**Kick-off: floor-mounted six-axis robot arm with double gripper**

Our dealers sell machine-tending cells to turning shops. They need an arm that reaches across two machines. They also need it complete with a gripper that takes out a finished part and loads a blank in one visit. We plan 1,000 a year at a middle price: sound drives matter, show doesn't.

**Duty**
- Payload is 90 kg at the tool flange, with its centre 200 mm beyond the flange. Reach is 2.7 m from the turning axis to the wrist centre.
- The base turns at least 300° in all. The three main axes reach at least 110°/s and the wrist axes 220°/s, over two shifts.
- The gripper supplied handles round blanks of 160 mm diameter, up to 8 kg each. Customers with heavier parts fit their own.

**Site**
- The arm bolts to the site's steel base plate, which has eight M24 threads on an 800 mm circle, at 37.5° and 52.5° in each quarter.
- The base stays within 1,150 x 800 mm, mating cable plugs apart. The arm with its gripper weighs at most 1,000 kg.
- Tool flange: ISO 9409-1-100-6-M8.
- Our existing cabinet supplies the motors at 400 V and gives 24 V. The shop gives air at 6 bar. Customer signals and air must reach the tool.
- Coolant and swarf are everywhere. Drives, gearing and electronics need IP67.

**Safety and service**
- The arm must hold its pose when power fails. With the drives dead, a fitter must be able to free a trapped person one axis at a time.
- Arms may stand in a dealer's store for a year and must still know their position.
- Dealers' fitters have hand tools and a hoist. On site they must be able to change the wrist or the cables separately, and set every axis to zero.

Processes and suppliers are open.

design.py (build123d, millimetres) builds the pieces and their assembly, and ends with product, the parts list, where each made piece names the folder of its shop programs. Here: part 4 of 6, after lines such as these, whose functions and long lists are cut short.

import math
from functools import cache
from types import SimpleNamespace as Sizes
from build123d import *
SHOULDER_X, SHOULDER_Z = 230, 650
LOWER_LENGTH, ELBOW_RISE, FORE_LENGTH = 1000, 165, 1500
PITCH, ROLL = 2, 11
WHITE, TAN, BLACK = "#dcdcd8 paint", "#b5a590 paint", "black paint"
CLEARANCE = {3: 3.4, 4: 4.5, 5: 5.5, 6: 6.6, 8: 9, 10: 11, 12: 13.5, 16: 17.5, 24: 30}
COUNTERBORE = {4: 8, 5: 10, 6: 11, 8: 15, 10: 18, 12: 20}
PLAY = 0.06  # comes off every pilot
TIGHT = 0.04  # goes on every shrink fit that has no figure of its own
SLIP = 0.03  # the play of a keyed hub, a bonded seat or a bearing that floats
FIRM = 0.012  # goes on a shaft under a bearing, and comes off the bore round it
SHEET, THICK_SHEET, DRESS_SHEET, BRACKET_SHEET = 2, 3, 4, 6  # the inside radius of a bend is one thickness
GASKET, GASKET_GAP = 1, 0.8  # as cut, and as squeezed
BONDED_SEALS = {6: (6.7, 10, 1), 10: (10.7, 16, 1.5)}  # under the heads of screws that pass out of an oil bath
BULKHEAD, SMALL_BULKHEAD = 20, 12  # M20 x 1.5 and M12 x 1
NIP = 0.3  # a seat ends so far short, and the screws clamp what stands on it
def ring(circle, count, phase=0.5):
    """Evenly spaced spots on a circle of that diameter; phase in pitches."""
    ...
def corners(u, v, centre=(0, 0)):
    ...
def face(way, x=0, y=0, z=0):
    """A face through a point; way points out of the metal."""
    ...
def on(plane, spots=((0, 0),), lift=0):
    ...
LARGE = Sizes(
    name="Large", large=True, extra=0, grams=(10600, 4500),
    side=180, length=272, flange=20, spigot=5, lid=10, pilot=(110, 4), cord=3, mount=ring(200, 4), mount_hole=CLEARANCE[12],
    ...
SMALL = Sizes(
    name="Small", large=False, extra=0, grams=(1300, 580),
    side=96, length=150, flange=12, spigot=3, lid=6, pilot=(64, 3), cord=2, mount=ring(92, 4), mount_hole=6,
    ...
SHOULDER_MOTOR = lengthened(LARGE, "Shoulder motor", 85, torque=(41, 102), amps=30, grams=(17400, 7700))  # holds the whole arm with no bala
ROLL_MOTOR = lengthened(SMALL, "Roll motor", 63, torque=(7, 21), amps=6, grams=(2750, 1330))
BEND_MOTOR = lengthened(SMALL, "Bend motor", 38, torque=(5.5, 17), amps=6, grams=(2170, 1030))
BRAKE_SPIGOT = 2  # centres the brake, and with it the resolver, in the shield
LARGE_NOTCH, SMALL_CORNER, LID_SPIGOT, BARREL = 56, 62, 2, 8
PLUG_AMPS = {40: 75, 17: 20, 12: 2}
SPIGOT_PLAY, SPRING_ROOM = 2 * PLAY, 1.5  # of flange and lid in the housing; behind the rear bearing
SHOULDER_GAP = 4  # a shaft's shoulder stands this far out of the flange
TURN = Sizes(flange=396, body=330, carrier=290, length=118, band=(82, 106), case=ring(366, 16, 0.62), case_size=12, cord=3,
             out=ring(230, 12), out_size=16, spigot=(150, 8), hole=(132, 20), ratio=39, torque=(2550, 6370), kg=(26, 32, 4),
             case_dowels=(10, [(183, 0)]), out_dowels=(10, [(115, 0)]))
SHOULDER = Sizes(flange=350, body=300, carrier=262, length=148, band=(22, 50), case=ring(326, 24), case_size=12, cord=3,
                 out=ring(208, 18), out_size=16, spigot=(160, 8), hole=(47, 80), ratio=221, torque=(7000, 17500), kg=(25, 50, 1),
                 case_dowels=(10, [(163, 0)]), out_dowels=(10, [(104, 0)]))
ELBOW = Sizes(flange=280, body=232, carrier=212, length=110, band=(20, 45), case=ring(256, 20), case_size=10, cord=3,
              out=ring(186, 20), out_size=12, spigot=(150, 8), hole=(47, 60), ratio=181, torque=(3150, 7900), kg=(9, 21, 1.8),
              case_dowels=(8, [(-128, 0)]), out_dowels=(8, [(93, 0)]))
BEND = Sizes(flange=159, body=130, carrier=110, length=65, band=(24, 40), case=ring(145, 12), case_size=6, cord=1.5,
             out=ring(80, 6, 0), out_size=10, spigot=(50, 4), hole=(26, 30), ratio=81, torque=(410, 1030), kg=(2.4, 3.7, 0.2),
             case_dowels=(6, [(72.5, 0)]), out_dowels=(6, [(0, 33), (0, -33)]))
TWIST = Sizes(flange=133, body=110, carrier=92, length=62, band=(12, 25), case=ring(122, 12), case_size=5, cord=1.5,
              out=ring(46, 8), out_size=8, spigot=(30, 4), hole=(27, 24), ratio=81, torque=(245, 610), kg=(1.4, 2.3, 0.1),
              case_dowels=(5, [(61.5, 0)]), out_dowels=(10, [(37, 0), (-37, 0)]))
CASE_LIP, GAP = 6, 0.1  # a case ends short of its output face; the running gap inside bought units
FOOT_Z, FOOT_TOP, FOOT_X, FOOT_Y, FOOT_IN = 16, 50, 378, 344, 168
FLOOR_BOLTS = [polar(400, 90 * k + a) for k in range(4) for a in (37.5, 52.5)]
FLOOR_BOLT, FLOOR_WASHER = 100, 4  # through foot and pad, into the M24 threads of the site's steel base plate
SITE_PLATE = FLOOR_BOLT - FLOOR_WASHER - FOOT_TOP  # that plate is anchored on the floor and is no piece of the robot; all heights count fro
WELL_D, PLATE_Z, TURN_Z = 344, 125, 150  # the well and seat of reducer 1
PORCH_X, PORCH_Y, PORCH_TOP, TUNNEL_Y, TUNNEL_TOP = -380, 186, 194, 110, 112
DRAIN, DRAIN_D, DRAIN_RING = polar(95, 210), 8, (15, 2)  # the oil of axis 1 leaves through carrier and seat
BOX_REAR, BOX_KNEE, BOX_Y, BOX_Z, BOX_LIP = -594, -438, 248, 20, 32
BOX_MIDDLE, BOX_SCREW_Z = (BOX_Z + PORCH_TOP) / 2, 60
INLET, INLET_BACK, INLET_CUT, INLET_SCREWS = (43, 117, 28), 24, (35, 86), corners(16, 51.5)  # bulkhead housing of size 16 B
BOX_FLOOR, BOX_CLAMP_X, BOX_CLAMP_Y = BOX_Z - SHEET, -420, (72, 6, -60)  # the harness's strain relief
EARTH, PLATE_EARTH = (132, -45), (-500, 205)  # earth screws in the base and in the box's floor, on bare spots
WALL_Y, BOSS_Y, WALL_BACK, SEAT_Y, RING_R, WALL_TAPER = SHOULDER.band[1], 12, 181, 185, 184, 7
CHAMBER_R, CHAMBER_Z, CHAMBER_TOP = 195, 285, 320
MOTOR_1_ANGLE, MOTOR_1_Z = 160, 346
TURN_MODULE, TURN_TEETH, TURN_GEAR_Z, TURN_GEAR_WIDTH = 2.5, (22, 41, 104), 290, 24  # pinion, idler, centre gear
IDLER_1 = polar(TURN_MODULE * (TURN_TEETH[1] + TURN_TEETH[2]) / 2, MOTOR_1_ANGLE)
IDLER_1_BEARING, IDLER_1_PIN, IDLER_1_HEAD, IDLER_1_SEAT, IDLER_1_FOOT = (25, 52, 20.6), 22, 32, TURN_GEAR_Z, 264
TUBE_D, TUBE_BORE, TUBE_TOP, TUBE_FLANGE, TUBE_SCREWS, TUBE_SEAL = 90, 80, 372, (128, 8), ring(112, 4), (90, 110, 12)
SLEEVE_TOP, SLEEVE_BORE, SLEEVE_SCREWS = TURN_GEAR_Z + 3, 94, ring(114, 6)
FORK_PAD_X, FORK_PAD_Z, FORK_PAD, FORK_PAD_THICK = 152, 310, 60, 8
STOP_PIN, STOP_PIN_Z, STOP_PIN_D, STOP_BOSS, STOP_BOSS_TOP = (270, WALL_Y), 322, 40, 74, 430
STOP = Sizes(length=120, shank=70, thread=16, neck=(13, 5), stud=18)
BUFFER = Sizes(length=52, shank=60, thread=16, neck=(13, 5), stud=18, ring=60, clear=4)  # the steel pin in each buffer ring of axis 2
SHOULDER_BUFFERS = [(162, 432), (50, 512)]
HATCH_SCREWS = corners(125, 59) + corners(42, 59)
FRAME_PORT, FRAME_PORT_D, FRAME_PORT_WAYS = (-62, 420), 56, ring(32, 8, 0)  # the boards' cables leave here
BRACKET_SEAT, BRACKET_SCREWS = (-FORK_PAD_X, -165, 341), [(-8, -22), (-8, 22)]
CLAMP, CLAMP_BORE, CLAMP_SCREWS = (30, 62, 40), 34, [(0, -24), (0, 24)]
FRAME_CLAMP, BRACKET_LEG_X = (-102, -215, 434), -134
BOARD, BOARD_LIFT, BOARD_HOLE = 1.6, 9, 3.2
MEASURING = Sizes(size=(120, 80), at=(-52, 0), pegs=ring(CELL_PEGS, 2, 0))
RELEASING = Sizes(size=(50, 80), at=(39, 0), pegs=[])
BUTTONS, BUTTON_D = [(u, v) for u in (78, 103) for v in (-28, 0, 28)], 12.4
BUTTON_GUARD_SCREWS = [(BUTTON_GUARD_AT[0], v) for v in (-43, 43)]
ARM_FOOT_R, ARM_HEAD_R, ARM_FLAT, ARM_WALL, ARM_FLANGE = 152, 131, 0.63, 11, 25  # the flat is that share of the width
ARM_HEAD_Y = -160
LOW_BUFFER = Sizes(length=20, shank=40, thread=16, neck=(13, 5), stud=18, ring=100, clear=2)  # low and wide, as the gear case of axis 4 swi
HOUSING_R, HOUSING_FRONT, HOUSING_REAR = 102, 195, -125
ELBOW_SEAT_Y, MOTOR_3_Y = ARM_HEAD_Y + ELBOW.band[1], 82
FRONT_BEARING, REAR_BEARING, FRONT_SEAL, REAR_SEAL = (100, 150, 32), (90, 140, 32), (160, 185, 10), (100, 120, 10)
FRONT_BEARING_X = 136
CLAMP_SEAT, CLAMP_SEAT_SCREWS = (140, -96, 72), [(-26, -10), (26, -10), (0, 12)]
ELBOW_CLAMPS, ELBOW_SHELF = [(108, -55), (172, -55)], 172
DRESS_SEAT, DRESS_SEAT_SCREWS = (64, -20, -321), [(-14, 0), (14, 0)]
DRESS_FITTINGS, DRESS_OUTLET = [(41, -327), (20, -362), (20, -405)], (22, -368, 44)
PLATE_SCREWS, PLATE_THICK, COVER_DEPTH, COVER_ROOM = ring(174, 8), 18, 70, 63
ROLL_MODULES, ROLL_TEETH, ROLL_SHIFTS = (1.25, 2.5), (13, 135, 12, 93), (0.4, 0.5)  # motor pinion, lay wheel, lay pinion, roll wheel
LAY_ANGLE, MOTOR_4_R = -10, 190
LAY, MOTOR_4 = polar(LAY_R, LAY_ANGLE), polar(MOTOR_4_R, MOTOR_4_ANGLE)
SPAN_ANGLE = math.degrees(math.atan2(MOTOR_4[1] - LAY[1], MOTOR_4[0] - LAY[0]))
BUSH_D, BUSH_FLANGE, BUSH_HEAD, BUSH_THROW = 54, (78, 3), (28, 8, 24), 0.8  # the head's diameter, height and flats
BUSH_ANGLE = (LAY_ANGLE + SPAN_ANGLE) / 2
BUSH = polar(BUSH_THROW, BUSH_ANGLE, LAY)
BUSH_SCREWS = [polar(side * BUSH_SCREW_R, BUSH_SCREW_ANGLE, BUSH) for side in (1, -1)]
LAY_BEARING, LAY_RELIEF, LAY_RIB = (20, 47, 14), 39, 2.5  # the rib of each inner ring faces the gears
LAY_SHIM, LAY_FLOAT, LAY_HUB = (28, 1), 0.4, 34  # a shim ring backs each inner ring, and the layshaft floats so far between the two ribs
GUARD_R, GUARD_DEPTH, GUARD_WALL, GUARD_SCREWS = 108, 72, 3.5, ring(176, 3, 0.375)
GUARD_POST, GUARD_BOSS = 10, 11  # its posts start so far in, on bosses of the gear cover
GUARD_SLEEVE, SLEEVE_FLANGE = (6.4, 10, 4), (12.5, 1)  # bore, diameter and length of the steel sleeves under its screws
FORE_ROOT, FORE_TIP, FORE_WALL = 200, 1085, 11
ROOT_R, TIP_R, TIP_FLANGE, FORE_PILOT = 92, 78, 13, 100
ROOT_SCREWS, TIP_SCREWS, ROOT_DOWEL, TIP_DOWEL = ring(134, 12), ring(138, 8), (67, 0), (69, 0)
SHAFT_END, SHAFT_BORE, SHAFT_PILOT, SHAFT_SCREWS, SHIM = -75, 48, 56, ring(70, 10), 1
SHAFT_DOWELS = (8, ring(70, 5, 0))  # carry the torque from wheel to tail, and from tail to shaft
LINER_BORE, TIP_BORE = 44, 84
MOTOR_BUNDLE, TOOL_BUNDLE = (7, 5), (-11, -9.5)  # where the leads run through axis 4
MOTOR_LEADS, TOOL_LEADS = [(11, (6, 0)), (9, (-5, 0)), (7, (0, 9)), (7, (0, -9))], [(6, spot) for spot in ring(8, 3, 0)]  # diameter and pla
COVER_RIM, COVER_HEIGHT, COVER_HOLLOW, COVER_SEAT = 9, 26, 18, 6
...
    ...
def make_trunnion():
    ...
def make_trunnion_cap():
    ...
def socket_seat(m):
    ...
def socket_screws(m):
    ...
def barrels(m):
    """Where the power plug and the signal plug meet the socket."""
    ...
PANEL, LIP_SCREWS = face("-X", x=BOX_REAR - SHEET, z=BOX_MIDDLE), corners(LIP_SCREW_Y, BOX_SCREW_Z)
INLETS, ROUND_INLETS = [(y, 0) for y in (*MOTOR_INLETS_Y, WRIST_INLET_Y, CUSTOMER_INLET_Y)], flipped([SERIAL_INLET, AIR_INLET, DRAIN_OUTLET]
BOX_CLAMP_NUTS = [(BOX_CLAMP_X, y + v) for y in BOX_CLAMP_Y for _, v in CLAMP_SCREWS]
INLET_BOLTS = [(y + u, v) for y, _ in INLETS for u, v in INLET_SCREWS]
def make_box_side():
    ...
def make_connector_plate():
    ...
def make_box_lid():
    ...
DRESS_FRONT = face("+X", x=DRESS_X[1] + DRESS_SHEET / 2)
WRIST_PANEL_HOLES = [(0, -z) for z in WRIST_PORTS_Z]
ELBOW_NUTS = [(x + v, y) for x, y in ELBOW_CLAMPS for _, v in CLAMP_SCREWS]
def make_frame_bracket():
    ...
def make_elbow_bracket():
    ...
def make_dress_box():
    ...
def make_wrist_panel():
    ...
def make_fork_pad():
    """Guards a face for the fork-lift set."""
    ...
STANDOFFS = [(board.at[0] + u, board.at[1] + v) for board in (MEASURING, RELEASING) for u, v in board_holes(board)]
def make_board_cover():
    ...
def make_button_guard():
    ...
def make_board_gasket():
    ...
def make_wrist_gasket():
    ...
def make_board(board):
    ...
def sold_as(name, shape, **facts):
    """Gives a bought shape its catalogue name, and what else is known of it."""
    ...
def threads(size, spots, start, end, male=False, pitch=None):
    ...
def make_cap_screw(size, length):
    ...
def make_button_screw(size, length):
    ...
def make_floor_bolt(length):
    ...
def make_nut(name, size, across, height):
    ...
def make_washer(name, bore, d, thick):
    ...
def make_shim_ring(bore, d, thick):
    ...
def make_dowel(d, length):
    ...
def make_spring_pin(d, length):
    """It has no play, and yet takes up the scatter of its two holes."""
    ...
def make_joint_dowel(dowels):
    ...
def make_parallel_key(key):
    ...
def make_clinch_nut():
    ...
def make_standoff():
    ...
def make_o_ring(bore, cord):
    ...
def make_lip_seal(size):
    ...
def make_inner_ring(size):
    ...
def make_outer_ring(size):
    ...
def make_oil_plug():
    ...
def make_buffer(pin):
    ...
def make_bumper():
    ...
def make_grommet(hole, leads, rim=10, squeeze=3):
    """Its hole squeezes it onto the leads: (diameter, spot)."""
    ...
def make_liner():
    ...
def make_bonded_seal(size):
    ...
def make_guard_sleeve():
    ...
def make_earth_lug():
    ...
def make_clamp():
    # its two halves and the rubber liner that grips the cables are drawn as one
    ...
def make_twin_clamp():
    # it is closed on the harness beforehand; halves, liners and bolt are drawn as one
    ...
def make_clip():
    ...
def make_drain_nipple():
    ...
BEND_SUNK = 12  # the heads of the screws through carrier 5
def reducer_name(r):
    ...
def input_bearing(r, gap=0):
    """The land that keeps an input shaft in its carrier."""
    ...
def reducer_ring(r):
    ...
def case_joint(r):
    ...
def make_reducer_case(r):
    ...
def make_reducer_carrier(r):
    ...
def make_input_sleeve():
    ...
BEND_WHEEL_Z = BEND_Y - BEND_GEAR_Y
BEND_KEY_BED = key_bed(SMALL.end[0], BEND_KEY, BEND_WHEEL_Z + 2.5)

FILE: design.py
def make_input_shaft():
    shoulder, end = BEND_WHEEL_Z - BEND_HUB, BEND_WHEEL_Z + WHEEL_FLOOR - 1
    with BuildPart() as stub:
        add(turned(shaft((BEND.hole[0] - PLAY, BEND.hole[1] + GAP, shoulder), (SMALL.end[0] - SLIP, shoulder, end))))
        add(input_bearing(BEND))
        sink(make_key((BEND_KEY[0] - 2 * FIRM, *BEND_KEY[1:])), BEND_KEY_BED)
        sink(tapped(*SMALL.end_screw), face("+Z", z=end))
    return sold_as(reducer_name(BEND), stub.part, material="alloy steel 42CrMo4", grams=1000 * BEND.kg[2], threads=threads(5, [(0, 0)], end, end - SMALL.end_screw[1]))


def make_input_gear(r, m, length):
    """Keyed to a motor's shaft; z runs from its shoulder."""
    size, socket = m.end_screw[0], m.end[1] + 1
    with BuildPart() as gear:
        add(turned(sleeve((r.hole[0] - 2, -length, 0), (m.end[0], 0, -socket), (CLEARANCE[size], -socket, size + 1 - length), (COUNTERBORE[size], size + 1 - length, -length))))
        add(keyway(m.end[0], m.key) & prism(disc(100), Plane.XY, -socket, 0), mode=Mode.SUBTRACT)
    return sold_as(reducer_name(r), gear.part, material="case-hardening steel 16MnCr5", grams=1000 * r.kg[2])


# ---------------------------------------------------------------- frameless motors, brakes, resolvers and plugs
def rating(m, holds=None):
    return {"motor": f"frameless servo motor 400 V, {m.torque[0]} N m, {m.torque[1]} N m peak, {m.amps} A, with thermistor",
            "brake": f"spring-applied brake 24 V, {holds or m.holds} N m, {1 if m.large else 0.6} A", "resolver": f"frameless resolver 7 V 10 kHz, size {m.resolver[1]}"}


def make_stator(m):
    """Shrunk into its housing, which is warmed to 150 C; it stays tight when the motor is 100 K hot."""
    (low, high), reach = m.core, m.winding
    coil, inside = m.coil, m.rotor + 6
    section = sleeve((coil, low - reach, low), (m.stator + m.shrink, low, high), (coil, high, high + reach), (inside, high + reach, high), (m.rotor + 1, high, low), (inside, low, low - reach))
    return sold_as(rating(m)["motor"], turned(section), material="electrical steel M270-35A", finish="copper", grams=m.grams[0])


def make_rotor(m):
    low, high = m.core
    return sold_as(rating(m)["motor"], turned(sleeve((m.rotor, low, high), (m.hub, high, low))), material="electrical steel M270-35A", finish="blackened steel", grams=m.grams[1])


def brake_disc(m, gap=0):
    low, hub = m.shield[1] + 2, m.brake[0] + 10
    return (hub + gap, low if not gap else m.shield[1], low + 5 - gap), (0.7 * m.brake[1] + gap, low + 5 - gap, low + 9 + gap), (hub + gap, low + 9 + gap, m.resolver_z - 2 + 20 * gap)


def make_brake(m, holds=None):
    low, high = m.shield[1], m.shield[1] + m.brake[2]
    nose, inside = low - BRAKE_SPIGOT, stepped(*brake_disc(m, GAP))[::-1]
    with BuildPart() as brake:
        add(turned(stepped((m.brake_pilot - SLIP, nose, low), (m.brake[1], low, high), (m.resolver[1] - TIGHT, high, m.resolver_z)) + inside[:-1] + [(inside[-1][0], nose)]))
        sink(seat(CLEARANCE[m.tie], m.brake[2]), face("+Z", z=high), m.brake_screws)
    return sold_as(rating(m, holds)["brake"], brake.part, material="steel C45", finish="zinc steel", grams=2700 if m is LARGE else 520)


def make_brake_hub(m, holds=None):
    outside = stepped(*brake_disc(m))
    return sold_as(rating(m, holds)["brake"], turned(outside + stepped((m.brake[0], outside[-1][1], outside[0][1]))), material="alloy steel 42CrMo4", grams=260 if m is LARGE else 80)


def make_wave_washer(m):
    """Preloads the bearings, and takes up the tolerances between them; drawn 0.2 into the shield."""
    d, thick, steps = m.rear[1] - 1, 0.4, range(-9, 10)
    wave = [(k * d / 16, (SPRING_ROOM + 0.2 - thick) * math.sin(k * math.pi / 8) ** 2) for k in steps]
    with BuildSketch() as section:
        with BuildLine():
            low, high = Spline(*wave), Spline(*[(x, z + thick) for x, z in wave])
            Line(low @ 0, high @ 0)
            Line(low @ 1, high @ 1)
        make_face()
    washer = prism(section.sketch, face("-Y"), -d, d) & turned(stepped((d, -1, 3), (d - 6, 3, -1)))
    return sold_as(f"wave spring washer for a ball bearing of {m.rear[1]}, free height 3", washer, material="spring steel", flexible=True)


def make_circlip(m):
    # its two eyes are left off
    (thick, width), d = m.circlip, m.groove[0]
    with BuildPart() as circlip:
        with BuildSketch():
            Circle(d / 2)
            Circle(d / 2 - width, mode=Mode.SUBTRACT)
            add(oblong(d, 2 * width, 0, (d / 2, 0)), mode=Mode.SUBTRACT)
        extrude(amount=thick)
    return sold_as(f"circlip DIN 472 {m.front[1]} x {thick}", circlip.part, material="spring steel", flexible=True)


def make_resolver(m, rotor):
    bore, d, width = m.resolver
    inner, outer = (bore, 0.58 * d) if rotor else (0.58 * d + 0.6, d)
    shape = turned(sleeve((outer, m.resolver_z, m.resolver_z + width), (inner, m.resolver_z + width, m.resolver_z), edge=0.3))
    return sold_as(rating(m)["resolver"], shape, material="electrical steel M270-35A", finish="aluminium")


def plug_pitch(size):
    return 1.5 if size > 23 else 1


def make_socket(m):
    length, width, height = m.socket
    top, barrel_threads = face("+Z", z=height), []
    with BuildPart() as socket:
        extrude(oblong(length, width, 3), height)
        sink(counterbored(4, 4, height), top, socket_screws(m))
        for place, (size, _) in zip(barrels(m), m.plugs):
            add(place * turned(shaft((size, 0, BARREL))))
            barrel_threads.append({"male": True, "d": size, "pitch": plug_pitch(size), "from": list(place.position), "to": list((place * Pos(0, 0, BARREL)).position)})
    name = "twin motor socket, keyed, power M{} and signal M{}".format(*(size for size, _ in m.plugs))
    return sold_as(name, socket.part, material="zinc", finish=WHITE, grams=420 if m is LARGE else 90, threads=barrel_threads)


@cache
def make_plug(size):
    nut = BARREL + 5
    section = broken([(0, BARREL + 1), *stepped((size, BARREL + 1, 0), (size + 4, 0, nut), (size + 1, nut, 2 * size - 6), (size - 2, 2 * size - 6, 2 * size)), (0, 2 * size)])
    name = f"keyed circular plug M{size} x {plug_pitch(size)}, {PLUG_AMPS[size]} A"
    return sold_as(name, turned(section), material="PA6-GF30", finish="black plastic", threads=threads(size, [(0, 0)], 0, BARREL + 1, pitch=plug_pitch(size)))


def grid(us, vs):
    return [(u, v) for u in us for v in vs]


MOTOR_CONTACTS = [(6, corners(8, 20)), (2.5, grid((-8, 8), (0,)))]  # three phases and a brake pair
WRIST_CONTACTS = [(4, grid((-10, 0, 10), (-27, -10, 7))), (2.5, grid((-10.5, -3.5, 3.5, 10.5), (22, 30)))]  # nine phases, three brake pairs, and 24 V for the release board
CUSTOMER_CONTACTS = [(2.5, grid((-8, 8), range(-35, 36, 10)))]


def make_inlet(name, contacts):
    """It has a flange gasket, and its back shell is potted round the cables."""
    width, length, height = INLET
    with BuildPart() as inlet:
        extrude(oblong(width, length, 4), 4)
        extrude(oblong(width, INLET_CUT[1] + 8, 5), height)
        extrude(oblong(INLET_CUT[0] - 1, INLET_CUT[1] - 1, 3), -INLET_BACK)
        sink(prism(oblong(*INLET_CUT, 3), Plane.XY, -12, 0), face("+Z", z=height))
        for d, spots in contacts:
            stand(turned(shaft((d, -12, -2))), face("+Z", z=height), spots)
        sink(seat(CLEARANCE[4], 4), face("+Z", z=4), INLET_SCREWS)
    return sold_as(f"{name}, coded, potted, IP67", inlet.part, material="aluminium A380", finish="#a5a8a8 paint", grams=320)


def make_bulkhead(name, d, length, finish):
    section = shaft((BULKHEAD, -16, 0), (27, 0, 4), (d - 3, 4, 10), (d, 10, 0.6 * length), (d - 4, 0.6 * length, length))
    return sold_as(name, turned(section), material="brass CW617N", finish=finish, threads=threads(BULKHEAD, [(0, 0)], 0, -16, True, 1.5))


def make_panel_socket(size):
    """Its stud goes through a panel, and a plug of that size screws onto its barrel."""
    (stud, pitch), top = (BULKHEAD, 1.5) if size > SMALL_BULKHEAD else (SMALL_BULKHEAD, 1), SOCKET_FLANGE + BARREL
    section = shaft((stud, -SOCKET_STUD, 0), (stud + 5, 0, SOCKET_FLANGE), (size, SOCKET_FLANGE, top))
    ends = threads(stud, [(0, 0)], 0, -SOCKET_STUD, True, pitch) + threads(size, [(0, 0)], SOCKET_FLANGE, top, True, plug_pitch(size))
    return sold_as(f"keyed and coded panel socket M{size} x {plug_pitch(size)}, {PLUG_AMPS[size]} A", turned(section), material="brass CW617N", finish="zinc steel", threads=ends)


def make_hose_union():
    section = shaft((SMALL_BULKHEAD, -SOCKET_STUD, 0), (SMALL_BULKHEAD + 5, 0, SOCKET_FLANGE), (SMALL_BULKHEAD, SOCKET_FLANGE, UNION_LENGTH))
    return sold_as("bulkhead push-in air union for hose 6, 10 bar", turned(section), material="brass CW617N", finish="brass", threads=threads(SMALL_BULKHEAD, [(0, 0)], 0, -SOCKET_STUD, True, 1))


def make_button():
    with BuildPart() as button:
        add(turned(shaft((10, -15, -12), (12, -12, 0), (17, 0, 2), (10, 2, 5))))
        stand(prism(oblong(2, 0.6, 0), Plane.XY, -19, -15), Plane.XY, [(-2, 0), (2, 0)])
    return sold_as("sealed push button switch M12 x 1, 24 V 2 A", button.part, material="PA6", finish="black plastic", threads=threads(12, [(0, 0)], 0, -12, True, 1))


# ---------------------------------------------------------------- air and grippers
PORT_WAYS, VALVE_WAYS = ring(26, 4, 0.2), [(-9, 0), (0, 0), (9, 0)]
GRIPPER, GRIPPER_PORTS, JAW_FOOT = "three-jaw gripper with air cylinder, size 116, 6 bar, 1400 N", (36, 84), 28


def make_port():
    d, height = PORT
    with BuildPart() as port:
        add(turned(shaft((BULKHEAD, -14, 0), (40, 0, 10), (d + 4, 10, 24), (d, 24, height), edge=1)))
        sink(seat(10, 6), face("+Z", z=height), PORT_WAYS)
    return sold_as("four-way air coupling, stud M20 x 1.5", port.part, material="aluminium 6061-T6", finish="aluminium", grams=220, threads=threads(BULKHEAD, [(0, 0)], 0, -14, True, 1.5))


def make_valve():
    length, width, height = VALVE
    with BuildPart() as valve:
        extrude(oblong(length, width, 12), height)
        chamfer(valve.edges().group_by(Axis.Z)[-1], 5)
        sink(counterbored(6, 6, height), face("+Z", z=height), VALVE_SCREWS)
    return sold_as("valve block, two 5/2 valves 24 V 2 W", valve.part, material="aluminium 6061-T6", finish="#8f8c88 paint", grams=380)


def jaw_section(start, end, gap=0):
    half, foot = FINGER_WIDTH / 2 + gap, FINGER_WIDTH / 2 + 3 + gap
    side = [(foot, JAW_FOOT - gap), (foot, JAW_FOOT + 8 + gap), (half, JAW_FOOT + 8 + gap), (half, JAW_TOP)]
    return prism(outline(side + mirrored(side)[::-1]), face("+X"), start, end)


def make_gripper():
    top = face("+Z", z=GRIPPER_HEIGHT)
    with BuildPart() as body:
        add(turned(shaft((GRIP_PILOT - PLAY, -3, 0), (GRIPPER_D, 0, GRIPPER_HEIGHT), edge=1.5)))
        with PolarLocations(0, 3):
            add(jaw_section(JAW_SPAN[0] - JAW_STROKE, JAW_SPAN[1], GAP / 2), mode=Mode.SUBTRACT)
        sink(counterbored(6, 8, GRIPPER_HEIGHT), top, GRIP_SCREWS)
        sink(seat(7, 4), top, ring(62, 3))
        add(prism(disc(2 * (JAW_SPAN[0] - JAW_STROKE) - 2), top, 0, 1.5))
        for angle in GRIPPER_PORTS:
            with Locations(Rot(0, 0, angle)):
                add(prism(disc(12), face("+X", z=14), GRIPPER_D / 2 - 2, GRIPPER_D / 2 + 12))
    return sold_as(GRIPPER, body.part, material="aluminium 7075-T6", finish="#8a8560 paint", grams=1500)


def make_jaw():
    with BuildPart() as jaw:
        add(jaw_section(*JAW_SPAN))
        sink(tapped(6, 13), face("+Z", z=JAW_TOP), JAW_SCREWS)
    return sold_as(GRIPPER, jaw.part, material="case-hardening steel 16MnCr5", threads=threads(6, JAW_SCREWS, JAW_TOP, JAW_TOP - 13))

# ================================================================ where everything stands
FLIP, WORLD, ON_SITE = Rot(180, 0, 0), Location(), Pos(0, 0, SITE_PLATE)
LOWER = Pos(SHOULDER_X, 0, SHOULDER_Z)
UPPER = LOWER * Pos(0, 0, LOWER_LENGTH) * Rot(0, -PITCH, 0) * Pos(0, 0, ELBOW_RISE)
CASE = UPPER * Location(face("+X", x=HOUSING_REAR))
WRIST = UPPER * Pos(FORE_LENGTH, 0, 0)
FLANGE = WRIST * Pos(0, 0, TWIST_Z) * Rot(0, 0, ROLL)
ADAPTER = FLANGE * Pos(0, 0, -DISC_LENGTH)
STEM = ADAPTER * Pos(0, 0, -ADAPTER_LENGTH)
GRIP = STEM * Pos(0, 0, -STEM_LENGTH - GRIP_FLAT) * Rot(90, 0, 0)
GRIPPERS = [GRIP * turn * Pos(0, 0, GRIP_PLATE / 2) for turn in (WORLD, Rot(0, 0, 120) * FLIP)]
JAWS = [gripper * Rot(0, 0, 120 * k) for gripper in GRIPPERS for k in range(3)]
HATCH_COVER = Location(HATCH_SEAT) * Pos(0, 0, GASKET_GAP)
MEASURING_BOARD, RELEASE_BOARD = (HATCH_COVER * Pos(*board.at, -BOARD_LIFT) * FLIP for board in (MEASURING, RELEASING))
CHEEKS = [WRIST * Location(side) for side in (GEAR_SIDE, CABLE_SIDE)]
GUARD = CASE * Location(COVER_BACK.offset(GUARD_BOSS - GUARD_POST))
REDUCER_1, REDUCER_2, REDUCER_3 = Pos(0, 0, TURN_Z), LOWER * Location(ARM_FOOT), UPPER * Location(face("+Y", y=ARM_HEAD_Y, z=-ELBOW_RISE))
REDUCER_5, REDUCER_6 = WRIST * Location(TILT_GEAR_FACE), WRIST * Pos(0, 0, TWIST_Z)
MOTORS = {1: (LARGE, "frame", Location(MOTOR_1_SEAT) * Rot(0, 0, 90)), 2: (SHOULDER_MOTOR, "frame", Location(MOTOR_2_SEAT) * Rot(0, 0, 180)),
          3: (LARGE, "upper arm", UPPER * Location(MOTOR_3_SEAT)), 4: (ROLL_MOTOR, "upper arm", CASE * Pos(*MOTOR_4) * Rot(0, 0, SPAN_ANGLE + 90)),
          5: (BEND_MOTOR, "forearm", WRIST * Location(face("+Y", MOTOR_5_X, MOTOR_5_Y)) * Rot(0, 0, 180)), 6: (SMALL, "tilt", WRIST * Location(MOTOR_6_SEAT) * Rot(0, 0, 90))}
SHOULDERS = {axis: place * Pos(0, 0, -SHOULDER_GAP) for axis, (_, _, place) in MOTORS.items()}
INPUT_LENGTH = {2: SEAT_Y - SHOULDER_GAP - SHOULDER.hole[1] - 2, 3: MOTOR_3_Y - SHOULDER_GAP - ARM_HEAD_Y - ELBOW.hole[1] - 2, 6: MOTOR_6_Z - SHOULDER_GAP - TWIST_Z - TWIST.hole[1] - 1}
IDLER_TURN = in_mesh(90, *TURN_TEETH[:2], MOTOR_1_ANGLE + 180)
CENTRE_TURN = in_mesh(IDLER_TURN, *TURN_TEETH[1:], MOTOR_1_ANGLE + 180)
LAY_TURN = in_mesh(0, ROLL_TEETH[3], ROLL_TEETH[2], LAY_ANGLE)
PINION_TURN = in_mesh(LAY_TURN, ROLL_TEETH[1], ROLL_TEETH[0], SPAN_ANGLE)
TURN_IDLER_AT, CENTRE_GEAR_AT = Pos(*IDLER_1, TURN_GEAR_Z) * Rot(0, 0, IDLER_TURN), Pos(0, 0, TURN_GEAR_Z) * Rot(0, 0, CENTRE_TURN)
LAYSHAFT = CASE * Pos(*LAY) * Rot(0, 0, LAY_TURN)
BUSHES = [CASE * Pos(*BUSH, z) * Rot(0, 0, BUSH_ANGLE) * turn for z, turn in ((-PLATE_THICK, WORLD), (LAY_REAR, FLIP))]
BUSH_CLAMPS = [CASE * place * Pos(0, 0, BUSH_FLANGE[1] - NIP) for place in on(BUSH_LEDGE, BUSH_SCREWS) + on(BUSH_FACE, flipped(BUSH_SCREWS))]
BEND_IDLER_AT, BEND_WHEEL_AT = WRIST * Location(face("-Y", IDLER_5_X, BEND_GEAR_Y)) * Rot(0, 0, 180 / BEND_TEETH[1]), REDUCER_5 * Pos(0, 0, BEND_WHEEL_Z)
BOX_SIDES = [Pos(0, 0, BOX_MIDDLE) * turn for turn in (WORLD, FLIP)]
DRESS_PORTS = [UPPER * place for place in on(DRESS_FRONT, DRESS_FITTINGS)]
WRIST_PORTS = [WRIST * place for place in on(WRIST_PANEL_FACE, WRIST_PANEL_HOLES)]
WRIST_SOCKETS = {17: WRIST_PORTS[:1], 12: WRIST_PORTS[1:4]}  # by the size of their plugs; the last port takes the air
INLET_PORTS, (SERIAL_PORT, AIR_PORT, DRAIN_PORT) = on(PANEL, INLETS), on(PANEL, ROUND_INLETS)
EARTHS = [("base", Location(PORCH_FACE) * Pos(*EARTH)), ("base", Pos(*PLATE_EARTH, BOX_FLOOR)), ("lower arm", LOWER * Location(ARM_EARTH_SEAT))]
PORT_LEADS = [(7 if k else 8, spot) for k, spot in enumerate(FRAME_PORT_WAYS)]
TIP_LEADS = [(d, (y + u, z + v)) for (y, z), leads in ((MOTOR_BUNDLE, MOTOR_LEADS), (TOOL_BUNDLE, TOOL_LEADS)) for d, (u, v) in leads]
FITTING_LENGTHS = (22, 62, 50)
SMALL_MOTOR_SEATS = {5: POCKET_Y - MOTOR_5_Y + 3, 6: -TILT_FLOOR}  # under the heads of their screws

COPIES = {}  # for each piece: its shape, and the name, body and place of each copy


def at(body, place=WORLD, plane=Plane.XY, spots=((0, 0),), lift=0):
    """Seats on a body: spots of a face that lies in the given place."""
    return [(body, place * spot) for spot in on(plane, spots, lift)]


def in_motors(m, plane=Plane.XY, spots=((0, 0),), lift=0, turning=False, axes=range(1, 7), rear=False):
    """Seats in the motors of one size; rear: behind the stack, and so further back in a long motor."""
    return [seat_ for axis, (motor, body, place) in MOTORS.items() if axis in axes and motor.large == m.large
            for seat_ in at(f"rotor {axis}" if turning else body, place * Pos(0, 0, motor.extra * rear), plane, spots, lift)]


def socket_place(axis):
    """That of motor 5 is turned round, so that its plugs face the cable side's cover."""
    m, _, place = MOTORS[axis]
    return place * Location(socket_seat(m)) * Rot(0, 0, 180 * (axis == 5))


def plug_seat(axis, way):
    return socket_place(axis) * barrels(MOTORS[axis][0])[way]


def plugs(size):
    on_motors = [(body, plug_seat(axis, way)) for axis, (m, body, _) in MOTORS.items() for way in (0, 1) if m.plugs[way][0] == size]
    return on_motors + [("forearm", port * Pos(0, 0, SOCKET_FLANGE)) for port in WRIST_SOCKETS.get(size, [])]


def fit(name, shape, seats):
    COPIES[name] = Sizes(shape=shape, copies=[Sizes(name=f"{name}-{k}", body=body, place=place) for k, (body, place) in enumerate(seats, 1)])
    return [ON_SITE * place * shape for _, place in seats]


def small_motor_screws(axis, lift=BONDED_SEALS[6][2]):
    return in_motors(SMALL, under(SMALL_MOTOR_SEATS[axis]), SMALL.mount, lift, axes=[axis])


def dowelled(body, place, plane, dowels):
    return at(body, place, plane, dowels[1], -dowels[0])


def turned_over(seats):
    return [(body, place * FLIP) for body, place in seats]


def under(z):
    return face("-Z", z=z)


if __name__ == "__main__":
    assembly = Compound(children=[
        *fit("Base", make_base(), at("base")),  # Base
        *fit("Floor pad", make_floor_pad(), at("base", spots=FLOOR_BOLTS)),  # Floor pad
        *fit("Floor washer", make_washer("ISO7089 M24", 25, 44, FLOOR_WASHER), at("base", spots=FLOOR_BOLTS, lift=FOOT_TOP)),  # Floor washer
        *fit("Floor bolt", make_floor_bolt(FLOOR_BOLT), at("base", spots=FLOOR_BOLTS, lift=FOOT_TOP + FLOOR_WASHER)),  # Floor bolt
        *fit("Box side", make_box_side(), [("base", place) for place in BOX_SIDES]),  # Box side
        *fit("Porch screw", make_cap_screw(6, 12), at("base", WORLD, PORCH_FACE, PORCH_SCREWS, SHEET)),  # Porch screw
        *fit("Lip nut", make_clinch_nut(), [spot for place in BOX_SIDES for spot in at("base", place, face("+X", x=BOX_REAR + SHEET), LIP_SCREWS[::3])]),  # Lip nut
        *fit("Connector plate", make_connector_plate(), at("base")),  # Connector plate
        *fit("Panel screw", make_button_screw(6, 10), at("base", WORLD, PANEL, LIP_SCREWS)),  # Panel screw
        *fit("Motor inlet", make_inlet("motor connector, size 16 B, 690 V, 4 x 80 A and 2 x 16 A", MOTOR_CONTACTS), [("base", place) for place in INLET_PORTS[:3]]),  # Motor inlet
        *fit("Wrist inlet", make_inlet("modular motor connector, size 16 B, 690 V, 9 x 40 A and 8 x 16 A", WRIST_CONTACTS), [("base", INLET_PORTS[3])]),  # Wrist inlet
        *fit("Customer inlet", make_inlet("customer connector, size 16 B, 250 V, 16 x 10 A", CUSTOMER_CONTACTS), [("base", INLET_PORTS[4])]),  # Customer inlet
        *fit("Inlet screw", make_cap_screw(4, 12), at("base", WORLD, PANEL, INLET_BOLTS, 4)),  # Inlet screw
        *fit("Inlet nut", make_nut("ISO4032 M4", 4, 7, 3.2), at("base", WORLD, face("+X", x=BOX_REAR, z=BOX_MIDDLE), INLET_BOLTS)),  # Inlet nut
        *fit("Serial inlet", make_bulkhead("keyed bulkhead socket M23, serial link and 24 V, potted, IP67", 24, 26, "zinc steel"), [("base", SERIAL_PORT)]),  # Serial inlet
        *fit("Air inlet", make_bulkhead("bulkhead air union for hose 12, 10 bar", 20, 30, "brass"), [("base", AIR_PORT)]),  # Air inlet
        *fit("Drain outlet", make_bulkhead("bulkhead oil union for hose 14, with screw cap", 22, 26, "brass"), [("base", DRAIN_PORT)]),  # Drain outlet
        *fit("Panel nut", make_nut("ISO4035 M20x1.5", BULKHEAD, 30, 10), [("base", place * FLIP * Pos(0, 0, SHEET)) for place in (SERIAL_PORT, AIR_PORT, DRAIN_PORT)]),  # Panel nut
        *fit("Rim nut", make_clinch_nut(), at("base", WORLD, under(PORCH_TOP - SHEET), RIM_NUTS)),  # Rim nut
        *fit("Floor nut", make_clinch_nut(), at("base", WORLD, under(BOX_FLOOR - SHEET), flipped([*BOX_CLAMP_NUTS, PLATE_EARTH]))),  # Floor nut
        *fit("Box clamp", make_clamp(), at("base", spots=[(BOX_CLAMP_X, y) for y in BOX_CLAMP_Y], lift=BOX_FLOOR)),  # Box clamp
        *fit("Box clamp screw", make_cap_screw(6, 50), at("base", spots=BOX_CLAMP_NUTS, lift=BOX_FLOOR + CLAMP[2])),  # Box clamp screw
        *fit("Earth lug", make_earth_lug(), EARTHS),  # Earth lug
        *fit("Earth screw", make_cap_screw(6, 10), [(body, place * Pos(0, 0, 1.5)) for body, place in EARTHS]),  # Earth screw
        *fit("Box lid", make_box_lid(), at("base")),  # Box lid
        *fit("Lid screw", make_button_screw(6, 10), at("base", WORLD, PORCH_ROOF, ROOF_SCREWS + RIM_NUTS, SHEET)),  # Lid screw
        *fit("Turn carrier", make_reducer_carrier(TURN), at("base", REDUCER_1)),  # Turn carrier
        *fit("Turn carrier dowel", make_joint_dowel(TURN.out_dowels), dowelled("base", REDUCER_1, under(0), TURN.out_dowels)),  # Turn carrier dowel
        *fit("Base screw", make_cap_screw(16, 50), at("base", WORLD, PLATE_UNDER, TURN.out)),  # Base screw
        *fit("Drain ring", make_o_ring(*DRAIN_RING), at("base", spots=[DRAIN], lift=TURN_Z + DRAIN_RING[1] / 4)),  # Drain ring
        *fit("Drain nipple", make_drain_nipple(), at("base", WORLD, PLATE_UNDER, flipped([DRAIN]))),  # Drain nipple
        *fit("Base bumper", make_bumper(), at("base", WORLD, BUMPER_SEAT)),  # Base bumper
        *fit("Cable tube", make_cable_tube(), at("base", lift=TUBE_Z)),  # Cable tube
        *fit("Tube ring", make_o_ring(TUBE_GROOVE[0], 2), at("base", lift=TUBE_Z + sum(TUBE_GROOVE[1:]) / 2)),  # Tube ring
        *fit("Tube screw", make_cap_screw(6, 16), at("base", WORLD, under(TUBE_Z - TUBE_FLANGE[1]), TUBE_SCREWS)),  # Tube screw

        *fit("Frame", make_frame(), at("frame")),  # Frame
        *fit("Turn case", make_reducer_case(TURN), at("frame", REDUCER_1)),  # Turn case
        *fit("Turn case dowel", make_joint_dowel(TURN.case_dowels), dowelled("frame", REDUCER_1, case_joint(TURN), TURN.case_dowels)),  # Turn case dowel
        *fit("Turn ring", make_o_ring(*reducer_ring(TURN)), at("frame", REDUCER_1, lift=TURN.band[1] - TURN.cord / 4)),  # Turn ring
        *fit("Turn screw", make_cap_screw(12, 40), at("frame", REDUCER_1, under(TURN.band[0]), flipped(TURN.case))),  # Turn screw
        *fit("Input sleeve", make_input_sleeve(), at("centre gear", REDUCER_1 * Rot(0, 0, CENTRE_TURN))),  # Input sleeve
        *fit("Centre gear", make_centre_gear(), at("centre gear", CENTRE_GEAR_AT)),  # Centre gear
        *fit("Sleeve screw", make_cap_screw(8, 25), at("centre gear", CENTRE_GEAR_AT, spots=SLEEVE_SCREWS, lift=TURN_GEAR_WIDTH - 9)),  # Sleeve screw
        *fit("Turn idler", make_turn_idler(), at("turn idler", TURN_IDLER_AT)),  # Turn idler
        *fit("Turn idler outer ring", make_outer_ring(IDLER_1_BEARING), at("turn idler", spots=[IDLER_1], lift=IDLER_1_SEAT)),  # Turn idler outer ring
        *fit("Turn idler inner ring", make_inner_ring(IDLER_1_BEARING), at("frame", spots=[IDLER_1], lift=IDLER_1_SEAT)),  # Turn idler inner ring
        *fit("Turn spacer", make_turn_spacer(), at("frame", spots=[IDLER_1], lift=IDLER_1_SEAT)),  # Turn spacer
        *fit("Turn pin", make_turn_pin(), at("frame", spots=[IDLER_1], lift=IDLER_1_SEAT)),  # Turn pin
        *fit("Pin ring", make_o_ring(PIN_GROOVE[0], 2), at("frame", spots=[IDLER_1], lift=IDLER_1_SEAT + sum(PIN_GROOVE[1:]) / 2)),  # Pin ring
        *fit("Turn pinion", make_turn_pinion(), at("rotor 1", SHOULDERS[1])),  # Turn pinion
        *fit("Turn washer", make_washer("large washer ISO 7094, size 10", 11, 34, 3), at("rotor 1", SHOULDERS[1], under(TURN_PINION.low))),  # Turn washer
        *fit("Turn pinion screw", make_cap_screw(10, 25), at("rotor 1", SHOULDERS[1], under(TURN_PINION.low), lift=3)),  # Turn pinion screw
        *fit("Tube seal", make_lip_seal(TUBE_SEAL), at("frame", WORLD, under(CHAMBER_TOP + TUBE_SEAL[2]))),  # Tube seal
        *fit("Stop pin", make_stop_pin(STOP), at("frame", spots=[STOP_PIN], lift=STOP_PIN_Z)),  # Stop pin
        *fit("Fork pad", make_fork_pad(), at("frame", WORLD, FORK_FACE, FORK_SPOTS)),  # Fork pad
        *fit("Pad screw", make_button_screw(10, 20), at("frame", WORLD, FORK_FACE, FORK_SPOTS, FORK_PAD_THICK)),  # Pad screw
        *fit("Blind plug", make_button_screw(10, 16), at("frame", WORLD, BOSS_FACE, [BLIND_PLUG])),  # Blind plug
        *fit("Shoulder pin", make_stop_pin(BUFFER), turned_over(at("frame", WORLD, BOSS_FACE, SHOULDER_BUFFERS))),  # Shoulder pin
        *fit("Shoulder buffer", make_buffer(BUFFER), at("frame", WORLD, BOSS_FACE, SHOULDER_BUFFERS)),  # Shoulder buffer
        *fit("Frame plug", make_oil_plug(), at("frame", WORLD, TURN_OIL) + at("frame", WORLD, MOTOR_2_SEAT, SHOULDER_OIL) + at("frame", WORLD, FILLER_SEAT)),  # Frame plug
        *fit("Port grommet", make_grommet(FRAME_PORT_D, PORT_LEADS), at("frame", WORLD, NEAR, [FRAME_PORT])),  # Port grommet
        *fit("Frame bracket", make_frame_bracket(), at("frame")),  # Frame bracket
        *fit("Frame bracket screw", make_cap_screw(8, 16), at("frame", Pos(BRACKET_SEAT), spots=BRACKET_SCREWS, lift=BRACKET_SHEET)),  # Frame bracket screw
        *fit("Frame bracket nut", make_clinch_nut(), at("frame", Pos(FRAME_CLAMP), under(-BRACKET_SHEET), CLAMP_SCREWS)),  # Frame bracket nut
        *fit("Frame clamp", make_clamp(), at("frame", Pos(FRAME_CLAMP)) + at("frame", Pos(FRAME_CLAMP), lift=CLAMP[2])),  # Frame clamp
        *fit("Frame clamp screw", make_cap_screw(6, 90), at("frame", Pos(FRAME_CLAMP), spots=CLAMP_SCREWS, lift=2 * CLAMP[2])),  # Frame clamp screw
        *fit("Wall clamp", make_clamp(), at("frame", WORLD, WALL_CLAMP_SEAT)),  # Wall clamp
        *fit("Wall clamp screw", make_cap_screw(6, 50), at("frame", WORLD, WALL_CLAMP_SEAT, CLAMP_SCREWS, CLAMP[2])),  # Wall clamp screw
        *fit("Board gasket", make_board_gasket(), at("frame", WORLD, HATCH_SEAT)),  # Board gasket
        *fit("Board cover", make_board_cover(), at("frame", HATCH_COVER)),  # Board cover
        *fit("Hatch screw", make_button_screw(6, 12), at("frame", HATCH_COVER, spots=HATCH_SCREWS, lift=THICK_SHEET)),  # Hatch screw
        *fit("Standoff", make_standoff(), at("frame", HATCH_COVER, under(THICK_SHEET), flipped(STANDOFFS))),  # Standoff
        *fit("Measurement board", make_board(MEASURING), at("frame", MEASURING_BOARD)),  # Measurement board
        *fit("Brake release board", make_board(RELEASING), at("frame", RELEASE_BOARD)),  # Brake release board
        *fit("Board screw", make_cap_screw(3, 8), at("frame", HATCH_COVER, under(-BOARD_LIFT - BOARD), flipped(STANDOFFS))),  # Board screw
        *fit("Brake button", make_button(), at("frame", HATCH_COVER, spots=BUTTONS, lift=THICK_SHEET)),  # Brake button
        *fit("Button nut", make_nut("ISO4035 M12x1", 12, 18, 6), at("frame", HATCH_COVER, under(0), BUTTONS)),  # Button nut
        *fit("Button guard", make_button_guard(), at("frame", HATCH_COVER, lift=THICK_SHEET)),  # Button guard
        *fit("Button guard seal", make_bonded_seal(6), at("frame", HATCH_COVER, under(0), BUTTON_GUARD_SCREWS)),  # Button guard seal
        *fit("Button guard screw", make_cap_screw(6, 16), at("frame", HATCH_COVER, under(0), BUTTON_GUARD_SCREWS, BONDED_SEALS[6][2])),  # Button guard screw
        *fit("Shoulder case", make_reducer_case(SHOULDER), at("frame", REDUCER_2)),  # Shoulder case
        *fit("Shoulder case dowel", make_joint_dowel(SHOULDER.case_dowels), dowelled("frame", REDUCER_2, case_joint(SHOULDER), SHOULDER.case_dowels)),  # Shoulder case dowel
        *fit("Shoulder ring", make_o_ring(*reducer_ring(SHOULDER)), at("frame", REDUCER_2, lift=SHOULDER.band[1] - SHOULDER.cord / 4)),  # Shoulder ring
        *fit("Shoulder screw", make_cap_screw(12, 50), at("frame", REDUCER_2, under(SHOULDER.band[0]), SHOULDER.case)),  # Shoulder screw
        *fit("Shoulder input gear", make_input_gear(SHOULDER, LARGE, INPUT_LENGTH[2]), at("rotor 2", SHOULDERS[2])),  # Shoulder input gear
        *fit("Shoulder input screw", make_cap_screw(10, 60), at("rotor 2", SHOULDERS[2], under(11 - INPUT_LENGTH[2]))),  # Shoulder input screw

        *fit("Lower arm", make_lower_arm(), at("lower arm", LOWER)),  # Lower arm
        *fit("Shoulder carrier", make_reducer_carrier(SHOULDER), at("lower arm", REDUCER_2)),  # Shoulder carrier
        *fit("Shoulder carrier dowel", make_joint_dowel(SHOULDER.out_dowels), dowelled("lower arm", REDUCER_2, under(0), SHOULDER.out_dowels)),  # Shoulder carrier dowel
        *fit("Arm foot screw", make_cap_screw(16, 50), at("lower arm", REDUCER_2, under(-ARM_FLANGE), SHOULDER.out)),  # Arm foot screw
        *fit("Elbow pin", make_stop_pin(LOW_BUFFER), turned_over(at("lower arm", LOWER, ARM_HEAD, ELBOW_BUFFERS))),  # Elbow pin
        *fit("Elbow buffer", make_buffer(LOW_BUFFER), at("lower arm", LOWER, ARM_HEAD, ELBOW_BUFFERS)),  # Elbow buffer
        *fit("Elbow carrier", make_reducer_carrier(ELBOW), at("lower arm", LOWER, ARM_HEAD)),  # Elbow carrier
        *fit("Elbow carrier dowel", make_joint_dowel(ELBOW.out_dowels), dowelled("lower arm", LOWER * Location(ARM_HEAD), under(0), ELBOW.out_dowels)),  # Elbow carrier dowel
        *fit("Arm head screw", make_cap_screw(12, 45), at("lower arm", LOWER * Location(ARM_HEAD), under(-ARM_FLANGE), ELBOW.out)),  # Arm head screw
        *fit("Arm clamp", make_twin_clamp(), [spot for plane in ARM_CLAMP_SEATS for spot in at("lower arm", LOWER, plane)]),  # Arm clamp
        *fit("Arm clamp screw", make_button_screw(8, 50), [spot for floor in ARM_DIMPLE_FLOORS for spot in at("lower arm", LOWER, floor)]),  # Arm clamp screw

        *fit("Arm housing", make_arm_housing(), at("upper arm", UPPER)),  # Arm housing
        *fit("Elbow case", make_reducer_case(ELBOW), at("upper arm", REDUCER_3)),  # Elbow case
        *fit("Elbow case dowel", make_joint_dowel(ELBOW.case_dowels), dowelled("upper arm", REDUCER_3, case_joint(ELBOW), ELBOW.case_dowels)),  # Elbow case dowel
        *fit("Elbow ring", make_o_ring(*reducer_ring(ELBOW)), at("upper arm", REDUCER_3, lift=ELBOW.band[1] - ELBOW.cord / 4)),  # Elbow ring
        *fit("Elbow screw", make_cap_screw(10, 40), at("upper arm", REDUCER_3, under(ELBOW.band[0]), ELBOW.case)),  # Elbow screw
        *fit("Elbow input gear", make_input_gear(ELBOW, LARGE, INPUT_LENGTH[3]), at("rotor 3", SHOULDERS[3])),  # Elbow input gear
        *fit("Elbow input screw", make_cap_screw(10, 140), at("rotor 3", SHOULDERS[3], under(11 - INPUT_LENGTH[3]))),  # Elbow input screw
        *fit("Housing plug", make_oil_plug(), at("upper arm", UPPER, MOTOR_3_SEAT, ELBOW_OIL) + at("upper arm", CASE, COVER_BACK, flipped(COVER_OIL))),  # Housing plug
        *fit("Elbow bracket", make_elbow_bracket(), at("upper arm", UPPER)),  # Elbow bracket

        *fit("Elbow bracket screw", make_cap_screw(8, 16), at("upper arm", UPPER, face("-Y", *CLAMP_SEAT), CLAMP_SEAT_SCREWS, BRACKET_SHEET)),  # Elbow bracket screw
        *fit("Elbow bracket nut", make_clinch_nut(), at("upper arm", UPPER, under(ELBOW_SHELF - BRACKET_SHEET), flipped(ELBOW_NUTS))),  # Elbow bracket nut
        *fit("Elbow clamp", make_clamp(), [("upper arm", UPPER * Pos(*spot, ELBOW_SHELF) * Rot(0, 0, 90)) for spot in ELBOW_CLAMPS]),  # Elbow clamp
        *fit("Elbow clamp screw", make_cap_screw(6, 50), at("upper arm", UPPER, spots=ELBOW_NUTS, lift=ELBOW_SHELF + CLAMP[2])),  # Elbow clamp screw
        *fit("Dress box", make_dress_box(), at("upper arm", UPPER)),  # Dress box
        *fit("Dress screw", make_button_screw(8, 16), at("upper arm", UPPER, face("-Y", *DRESS_SEAT), DRESS_SEAT_SCREWS, DRESS_SHEET)),  # Dress screw
        *fit("Bus coupling", make_bulkhead("keyed bulkhead coupling M12, fieldbus", 16, FITTING_LENGTHS[0], "black plastic"), [("upper arm", DRESS_PORTS[0])]),  # Bus coupling
        *fit("Customer coupling", make_bulkhead("keyed bulkhead coupling M23, 24 V 5 A", 26, FITTING_LENGTHS[1], "black plastic"), [("upper arm", DRESS_PORTS[1])]),  # Customer coupling
        *fit("Air coupling", make_bulkhead("bulkhead air coupling for hose 12, 10 bar", 22, FITTING_LENGTHS[2], "brass"), [("upper arm", DRESS_PORTS[2])]),  # Air coupling
        *fit("Dress nut", make_nut("ISO4035 M20x1.5", BULKHEAD, 30, 10), [("upper arm", place * FLIP * Pos(0, 0, DRESS_SHEET) * Rot(0, 0, 30)) for place in DRESS_PORTS]),  # Dress nut
        *fit("Front outer ring", make_outer_ring(FRONT_BEARING), at("upper arm", UPPER, ALONG_4, lift=FRONT_BEARING_X)),  # Front outer ring
        *fit("Rear outer ring", make_outer_ring(REAR_BEARING), at("upper arm", CASE)),  # Rear outer ring
        *fit("Front seal", make_lip_seal(FRONT_SEAL), at("upper arm", UPPER * Location(HOUSING_NOSE) * FLIP)),  # Front seal
        *fit("Gear plate", make_gear_plate(), at("upper arm", CASE)),  # Gear plate
        *fit("Plate dowel", make_spring_pin(8, 24), at("upper arm", CASE, spots=PLATE_DOWELS, lift=-12)),  # Plate dowel
        *fit("Plate screw", make_cap_screw(8, 20), at("upper arm", CASE, PLATE_BACK, PLATE_SCREWS, -8.5)),  # Plate screw
        *fit("Gear cover", make_gear_cover(), at("upper arm", CASE)),  # Gear cover
        *fit("Case dowel", make_spring_pin(6, 16), at("upper arm", CASE, PLATE_BACK, flipped(CASE_DOWELS), -10)),  # Case dowel
        *fit("Case screw", make_cap_screw(6, 60), at("upper arm", CASE, PLATE_BACK, flipped(CASE_SCREWS), CASE_SEAT)),  # Case screw
        *fit("Rear seal", make_lip_seal(REAR_SEAL), at("upper arm", CASE, lift=LAY_REAR - REAR_SEAL[2])),  # Rear seal
        *fit("Cable guard", make_cable_guard(), at("upper arm", GUARD)),  # Cable guard
        *fit("Guard sleeve", make_guard_sleeve(), at("upper arm", GUARD, spots=GUARD_SCREWS, lift=GUARD_POST)),  # Guard sleeve
        *fit("Guard screw", make_cap_screw(6, 12), at("upper arm", GUARD, spots=GUARD_SCREWS, lift=GUARD_POST + GUARD_SLEEVE[2] + SLEEVE_FLANGE[1])),  # Guard screw
        *fit("Lay bush", make_lay_bush(), [("upper arm", place) for place in BUSHES]),  # Lay bush
        *fit("Bush ring", make_o_ring(BUSH_GROOVE[0], 1.5), [("upper arm", place * Pos(0, 0, sum(BUSH_GROOVE[1:]) / 2)) for place in BUSHES]),  # Bush ring
        *fit("Bush washer", make_washer("ISO7089 M6", 6.4, 12, 1.6), [("upper arm", place) for place in BUSH_CLAMPS]),  # Bush washer
        *fit("Bush screw", make_cap_screw(6, 12), [("upper arm", place * Pos(0, 0, 1.6)) for place in BUSH_CLAMPS]),  # Bush screw
        *fit("Lay outer ring", make_outer_ring(LAY_BEARING), at("upper arm", LAYSHAFT, lift=-PLATE_THICK) + at("upper arm", LAYSHAFT, under(LAY_REAR))),  # Lay outer ring
        *fit("Lay inner ring", make_inner_ring(LAY_BEARING), at("layshaft", LAYSHAFT, lift=LAY_HIGH) + at("layshaft", LAYSHAFT, under(LAY_LOW))),  # Lay inner ring
        *fit("Lay shim", make_shim_ring(LAY_BEARING[0], *LAY_SHIM), at("layshaft", LAYSHAFT, lift=LAY_HUB_END) + at("layshaft", LAYSHAFT, under(LAY_PINION.low))),  # Lay shim
        *fit("Layshaft", make_layshaft(), at("layshaft", LAYSHAFT)),  # Layshaft
        *fit("Lay key", make_parallel_key(LAY_KEY), at("layshaft", LAYSHAFT, key_bed(LAY_BEARING[0], LAY_KEY, LAY_KEY_Z))),  # Lay key
        *fit("Lay wheel", make_lay_wheel(), at("layshaft", LAYSHAFT)),  # Lay wheel

        *fit("Forearm", make_forearm(), at("forearm", UPPER)),  # Forearm
        *fit("Hollow shaft", make_hollow_shaft(), at("forearm", UPPER, ALONG_4)),  # Hollow shaft
        *fit("Root dowel", make_dowel(8, 20), at("forearm", UPPER, ALONG_4, [ROOT_DOWEL], FORE_ROOT - 10)),  # Root dowel
        *fit("Root screw", make_cap_screw(10, 30), at("forearm", UPPER * Location(ALONG_4), SHAFT_FLANGE, ROOT_SCREWS, -SHAFT_SUNK)),  # Root screw
        *fit("Front inner ring", make_inner_ring(FRONT_BEARING), at("forearm", UPPER, ALONG_4, lift=FRONT_BEARING_X)),  # Front inner ring
        *fit("Rear inner ring", make_inner_ring(REAR_BEARING), at("forearm", CASE)),  # Rear inner ring
        *fit("Shaft tail", make_shaft_tail(), at("forearm", CASE)),  # Shaft tail
        *fit("Tail dowel", make_joint_dowel(SHAFT_DOWELS), [spot for end in TAIL_FACES for spot in dowelled("forearm", CASE, end, SHAFT_DOWELS)]),  # Tail dowel
        *fit("Preload shim", make_washer("laminated shim 90 x 105, peeled to set the preload", REAR_BEARING[0] + 0.2, 105, SHIM), at("forearm", CASE, lift=-SHIM)),  # Preload shim
        *fit("Roll wheel", make_roll_wheel(), at("forearm", CASE)),  # Roll wheel
        *fit("Wheel screw", make_cap_screw(8, 140), at("forearm", CASE, under(WHEEL_END + WHEEL_SUNK), SHAFT_SCREWS)),  # Wheel screw
        *fit("Shaft liner", make_liner(), at("forearm", CASE, lift=WHEEL_END)),  # Shaft liner
        *fit("Tip grommet", make_grommet(TIP_BORE, TIP_LEADS), at("forearm", UPPER, FORE_TIP_FACE, lift=5)),  # Tip grommet
        *fit("Wrist housing", make_wrist_housing(), at("forearm", WRIST)),  # Wrist housing
        *fit("Tip dowel", make_dowel(8, 18), at("forearm", UPPER, FORE_TIP_FACE, [TIP_DOWEL], -9)),  # Tip dowel
        *fit("Tip screw", make_cap_screw(8, 25), at("forearm", WRIST, WRIST_NECK, TIP_SCREWS, TIP_FLANGE)),  # Tip screw
        *fit("Wrist panel", make_wrist_panel(), at("forearm", WRIST)),  # Wrist panel
        *fit("Wrist panel screw", make_cap_screw(5, 10), at("forearm", WRIST, WRIST_PANEL_SEAT, WRIST_PANEL_SCREWS, SHEET)),  # Wrist panel screw
        *fit("Wrist socket M17", make_panel_socket(17), [("forearm", port) for port in WRIST_SOCKETS[17]]),  # Wrist socket M17
        *fit("Wrist socket M12", make_panel_socket(12), [("forearm", port) for port in WRIST_SOCKETS[12]]),  # Wrist socket M12
        *fit("Wrist union", make_hose_union(), [("forearm", WRIST_PORTS[4])]),  # Wrist union
        *fit("Wrist nut M20", make_nut("ISO4035 M20x1.5", BULKHEAD, 30, 10), [("forearm", WRIST_PORTS[0] * FLIP * Pos(0, 0, SHEET) * Rot(0, 0, 30))]),  # Wrist nut M20
        *fit("Wrist nut M12", make_nut("ISO4035 M12x1", SMALL_BULKHEAD, 18, 6), [("forearm", port * FLIP * Pos(0, 0, SHEET)) for port in WRIST_PORTS[1:]]),  # Wrist nut M12
        *fit("Wrist gasket", make_wrist_gasket(), [("forearm", place) for place in CHEEKS]),  # Wrist gasket
        *fit("Wrist cover", make_wrist_cover(), [("forearm", place * Pos(0, 0, GASKET_GAP)) for place in CHEEKS]),  # Wrist cover
        *fit("Rim screw", make_cap_screw(6, 16), [spot for place in CHEEKS for spot in at("forearm", place, spots=RIM_SCREWS, lift=GASKET_GAP + COVER_SEAT)]),  # Rim screw
        *fit("Wrist plug", make_oil_plug(), [spot for place in CHEEKS for spot in at("forearm", place, spots=COVER_PLUGS, lift=GASKET_GAP + PLUG_SEAT)]),  # Wrist plug
        *fit("Bend case", make_reducer_case(BEND), at("forearm", REDUCER_5)),  # Bend case
        *fit("Bend case dowel", make_joint_dowel(BEND.case_dowels), dowelled("forearm", REDUCER_5, case_joint(BEND), BEND.case_dowels)),  # Bend case dowel
        *fit("Bend ring", make_o_ring(*reducer_ring(BEND)), at("forearm", REDUCER_5, lift=BEND.band[0] + BEND.cord / 4)),  # Bend ring
        *fit("Bend screw", make_cap_screw(6, 25), at("forearm", REDUCER_5, spots=BEND.case, lift=BEND.band[1])),  # Bend screw
        *fit("Input shaft", make_input_shaft(), at("bend wheel", REDUCER_5)),  # Input shaft
        *fit("Bend key", make_parallel_key(BEND_KEY), at("bend wheel", REDUCER_5, BEND_KEY_BED)),  # Bend key
        *fit("Bend wheel", make_bend_wheel(), at("bend wheel", BEND_WHEEL_AT)),  # Bend wheel
        *fit("Bend idler", make_bend_idler(), at("bend idler", BEND_IDLER_AT)),  # Bend idler
        *fit("Bend idler outer ring", make_outer_ring(IDLER_5_BEARING), at("bend idler", BEND_IDLER_AT, lift=1)),  # Bend idler outer ring
        *fit("Bend idler inner ring", make_inner_ring(IDLER_5_BEARING), at("forearm", BEND_IDLER_AT, lift=1)),  # Bend idler inner ring
        *fit("Bend pin", make_bend_pin(), at("forearm", BEND_IDLER_AT, lift=1)),  # Bend pin
        *fit("Bend pin screw", make_cap_screw(6, 25), at("forearm", BEND_IDLER_AT, lift=1 + BEND_PIN_SEAT)),  # Bend pin screw
        *fit("Bend pinion", make_bend_pinion(), at("rotor 5", SHOULDERS[5])),  # Bend pinion
        *fit("Bend washer", make_washer("large washer ISO 7094, size 5", 5.5, 18, 2), at("rotor 5", SHOULDERS[5], under(PINION_FLOOR)) + at("bend wheel", BEND_WHEEL_AT, lift=WHEEL_FLOOR)),  # Bend washer
        *fit("Bend hub screw", make_button_screw(5, 12), at("rotor 5", SHOULDERS[5], under(PINION_FLOOR - 2)) + at("bend wheel", BEND_WHEEL_AT, lift=WHEEL_FLOOR + 2)),  # Bend hub screw
        *fit("Trunnion outer ring", make_outer_ring(TRUNNION_BEARING), at("forearm", WRIST, face("+Y", y=TRUNNION_SEAT))),  # Trunnion outer ring

        *fit("Tilt housing", make_tilt_housing(), at("tilt", WRIST)),  # Tilt housing
        *fit("Bend carrier", make_reducer_carrier(BEND), at("tilt", REDUCER_5)),  # Bend carrier
        *fit("Bend carrier dowel", make_joint_dowel(BEND.out_dowels), dowelled("tilt", REDUCER_5, under(0), BEND.out_dowels)),  # Bend carrier dowel
        *fit("Tilt seal", make_bonded_seal(10), at("tilt", REDUCER_5, spots=BEND.out, lift=BEND.length - BEND_SUNK)),  # Tilt seal
        *fit("Tilt screw", make_cap_screw(10, 70), at("tilt", REDUCER_5, spots=BEND.out, lift=BEND.length - BEND_SUNK + BONDED_SEALS[10][2])),  # Tilt screw
        *fit("Trunnion", make_trunnion(), at("tilt", WRIST, TILT_CABLE_FACE)),  # Trunnion
        *fit("Trunnion cap", make_trunnion_cap(), at("tilt", WRIST, TILT_CABLE_FACE, lift=TRUNNION_CAP)),  # Trunnion cap
        *fit("Trunnion screw", make_cap_screw(6, 40), at("tilt", WRIST, TILT_CABLE_FACE, TRUNNION_SCREWS, TRUNNION_CAP + THICK_SHEET)),  # Trunnion screw
        *fit("Trunnion inner ring", make_inner_ring(TRUNNION_BEARING), at("tilt", WRIST, face("+Y", y=TRUNNION_SEAT))),  # Trunnion inner ring
        *fit("Trunnion grommet", make_grommet(TRUNNION_BORE, TRUNNION_LEADS, 0, 1), at("tilt", WRIST, TILT_CABLE_FACE, lift=18)),  # Trunnion grommet
        *fit("Tilt plug", make_oil_plug(), [spot for plane in TWIST_OIL for spot in at("tilt", WRIST, plane)]),  # Tilt plug
        *fit("Lead clip", make_clip(), at("tilt", WRIST, CLIP_SEAT)),  # Lead clip
        *fit("Clip screw", make_cap_screw(5, 10), at("tilt", WRIST, CLIP_SEAT, lift=2)),  # Clip screw
        *fit("Twist case", make_reducer_case(TWIST), at("tilt", REDUCER_6)),  # Twist case
        *fit("Twist case dowel", make_joint_dowel(TWIST.case_dowels), dowelled("tilt", REDUCER_6, case_joint(TWIST), TWIST.case_dowels)),  # Twist case dowel
        *fit("Twist ring", make_o_ring(*reducer_ring(TWIST)), at("tilt", REDUCER_6, lift=TWIST.band[1] - TWIST.cord / 4)),  # Twist ring
        *fit("Twist screw", make_cap_screw(5, 25), at("tilt", REDUCER_6, under(TWIST.band[0]), TWIST.case)),  # Twist screw
        *fit("Twist input gear", make_input_gear(TWIST, SMALL, INPUT_LENGTH[6]), at("rotor 6", SHOULDERS[6])),  # Twist input gear
        *fit("Twist input screw", make_cap_screw(5, 20), at("rotor 6", SHOULDERS[6], under(6 - INPUT_LENGTH[6]))),  # Twist input screw

        *fit("Twist carrier", make_reducer_carrier(TWIST), at("tool", FLANGE)),  # Twist carrier
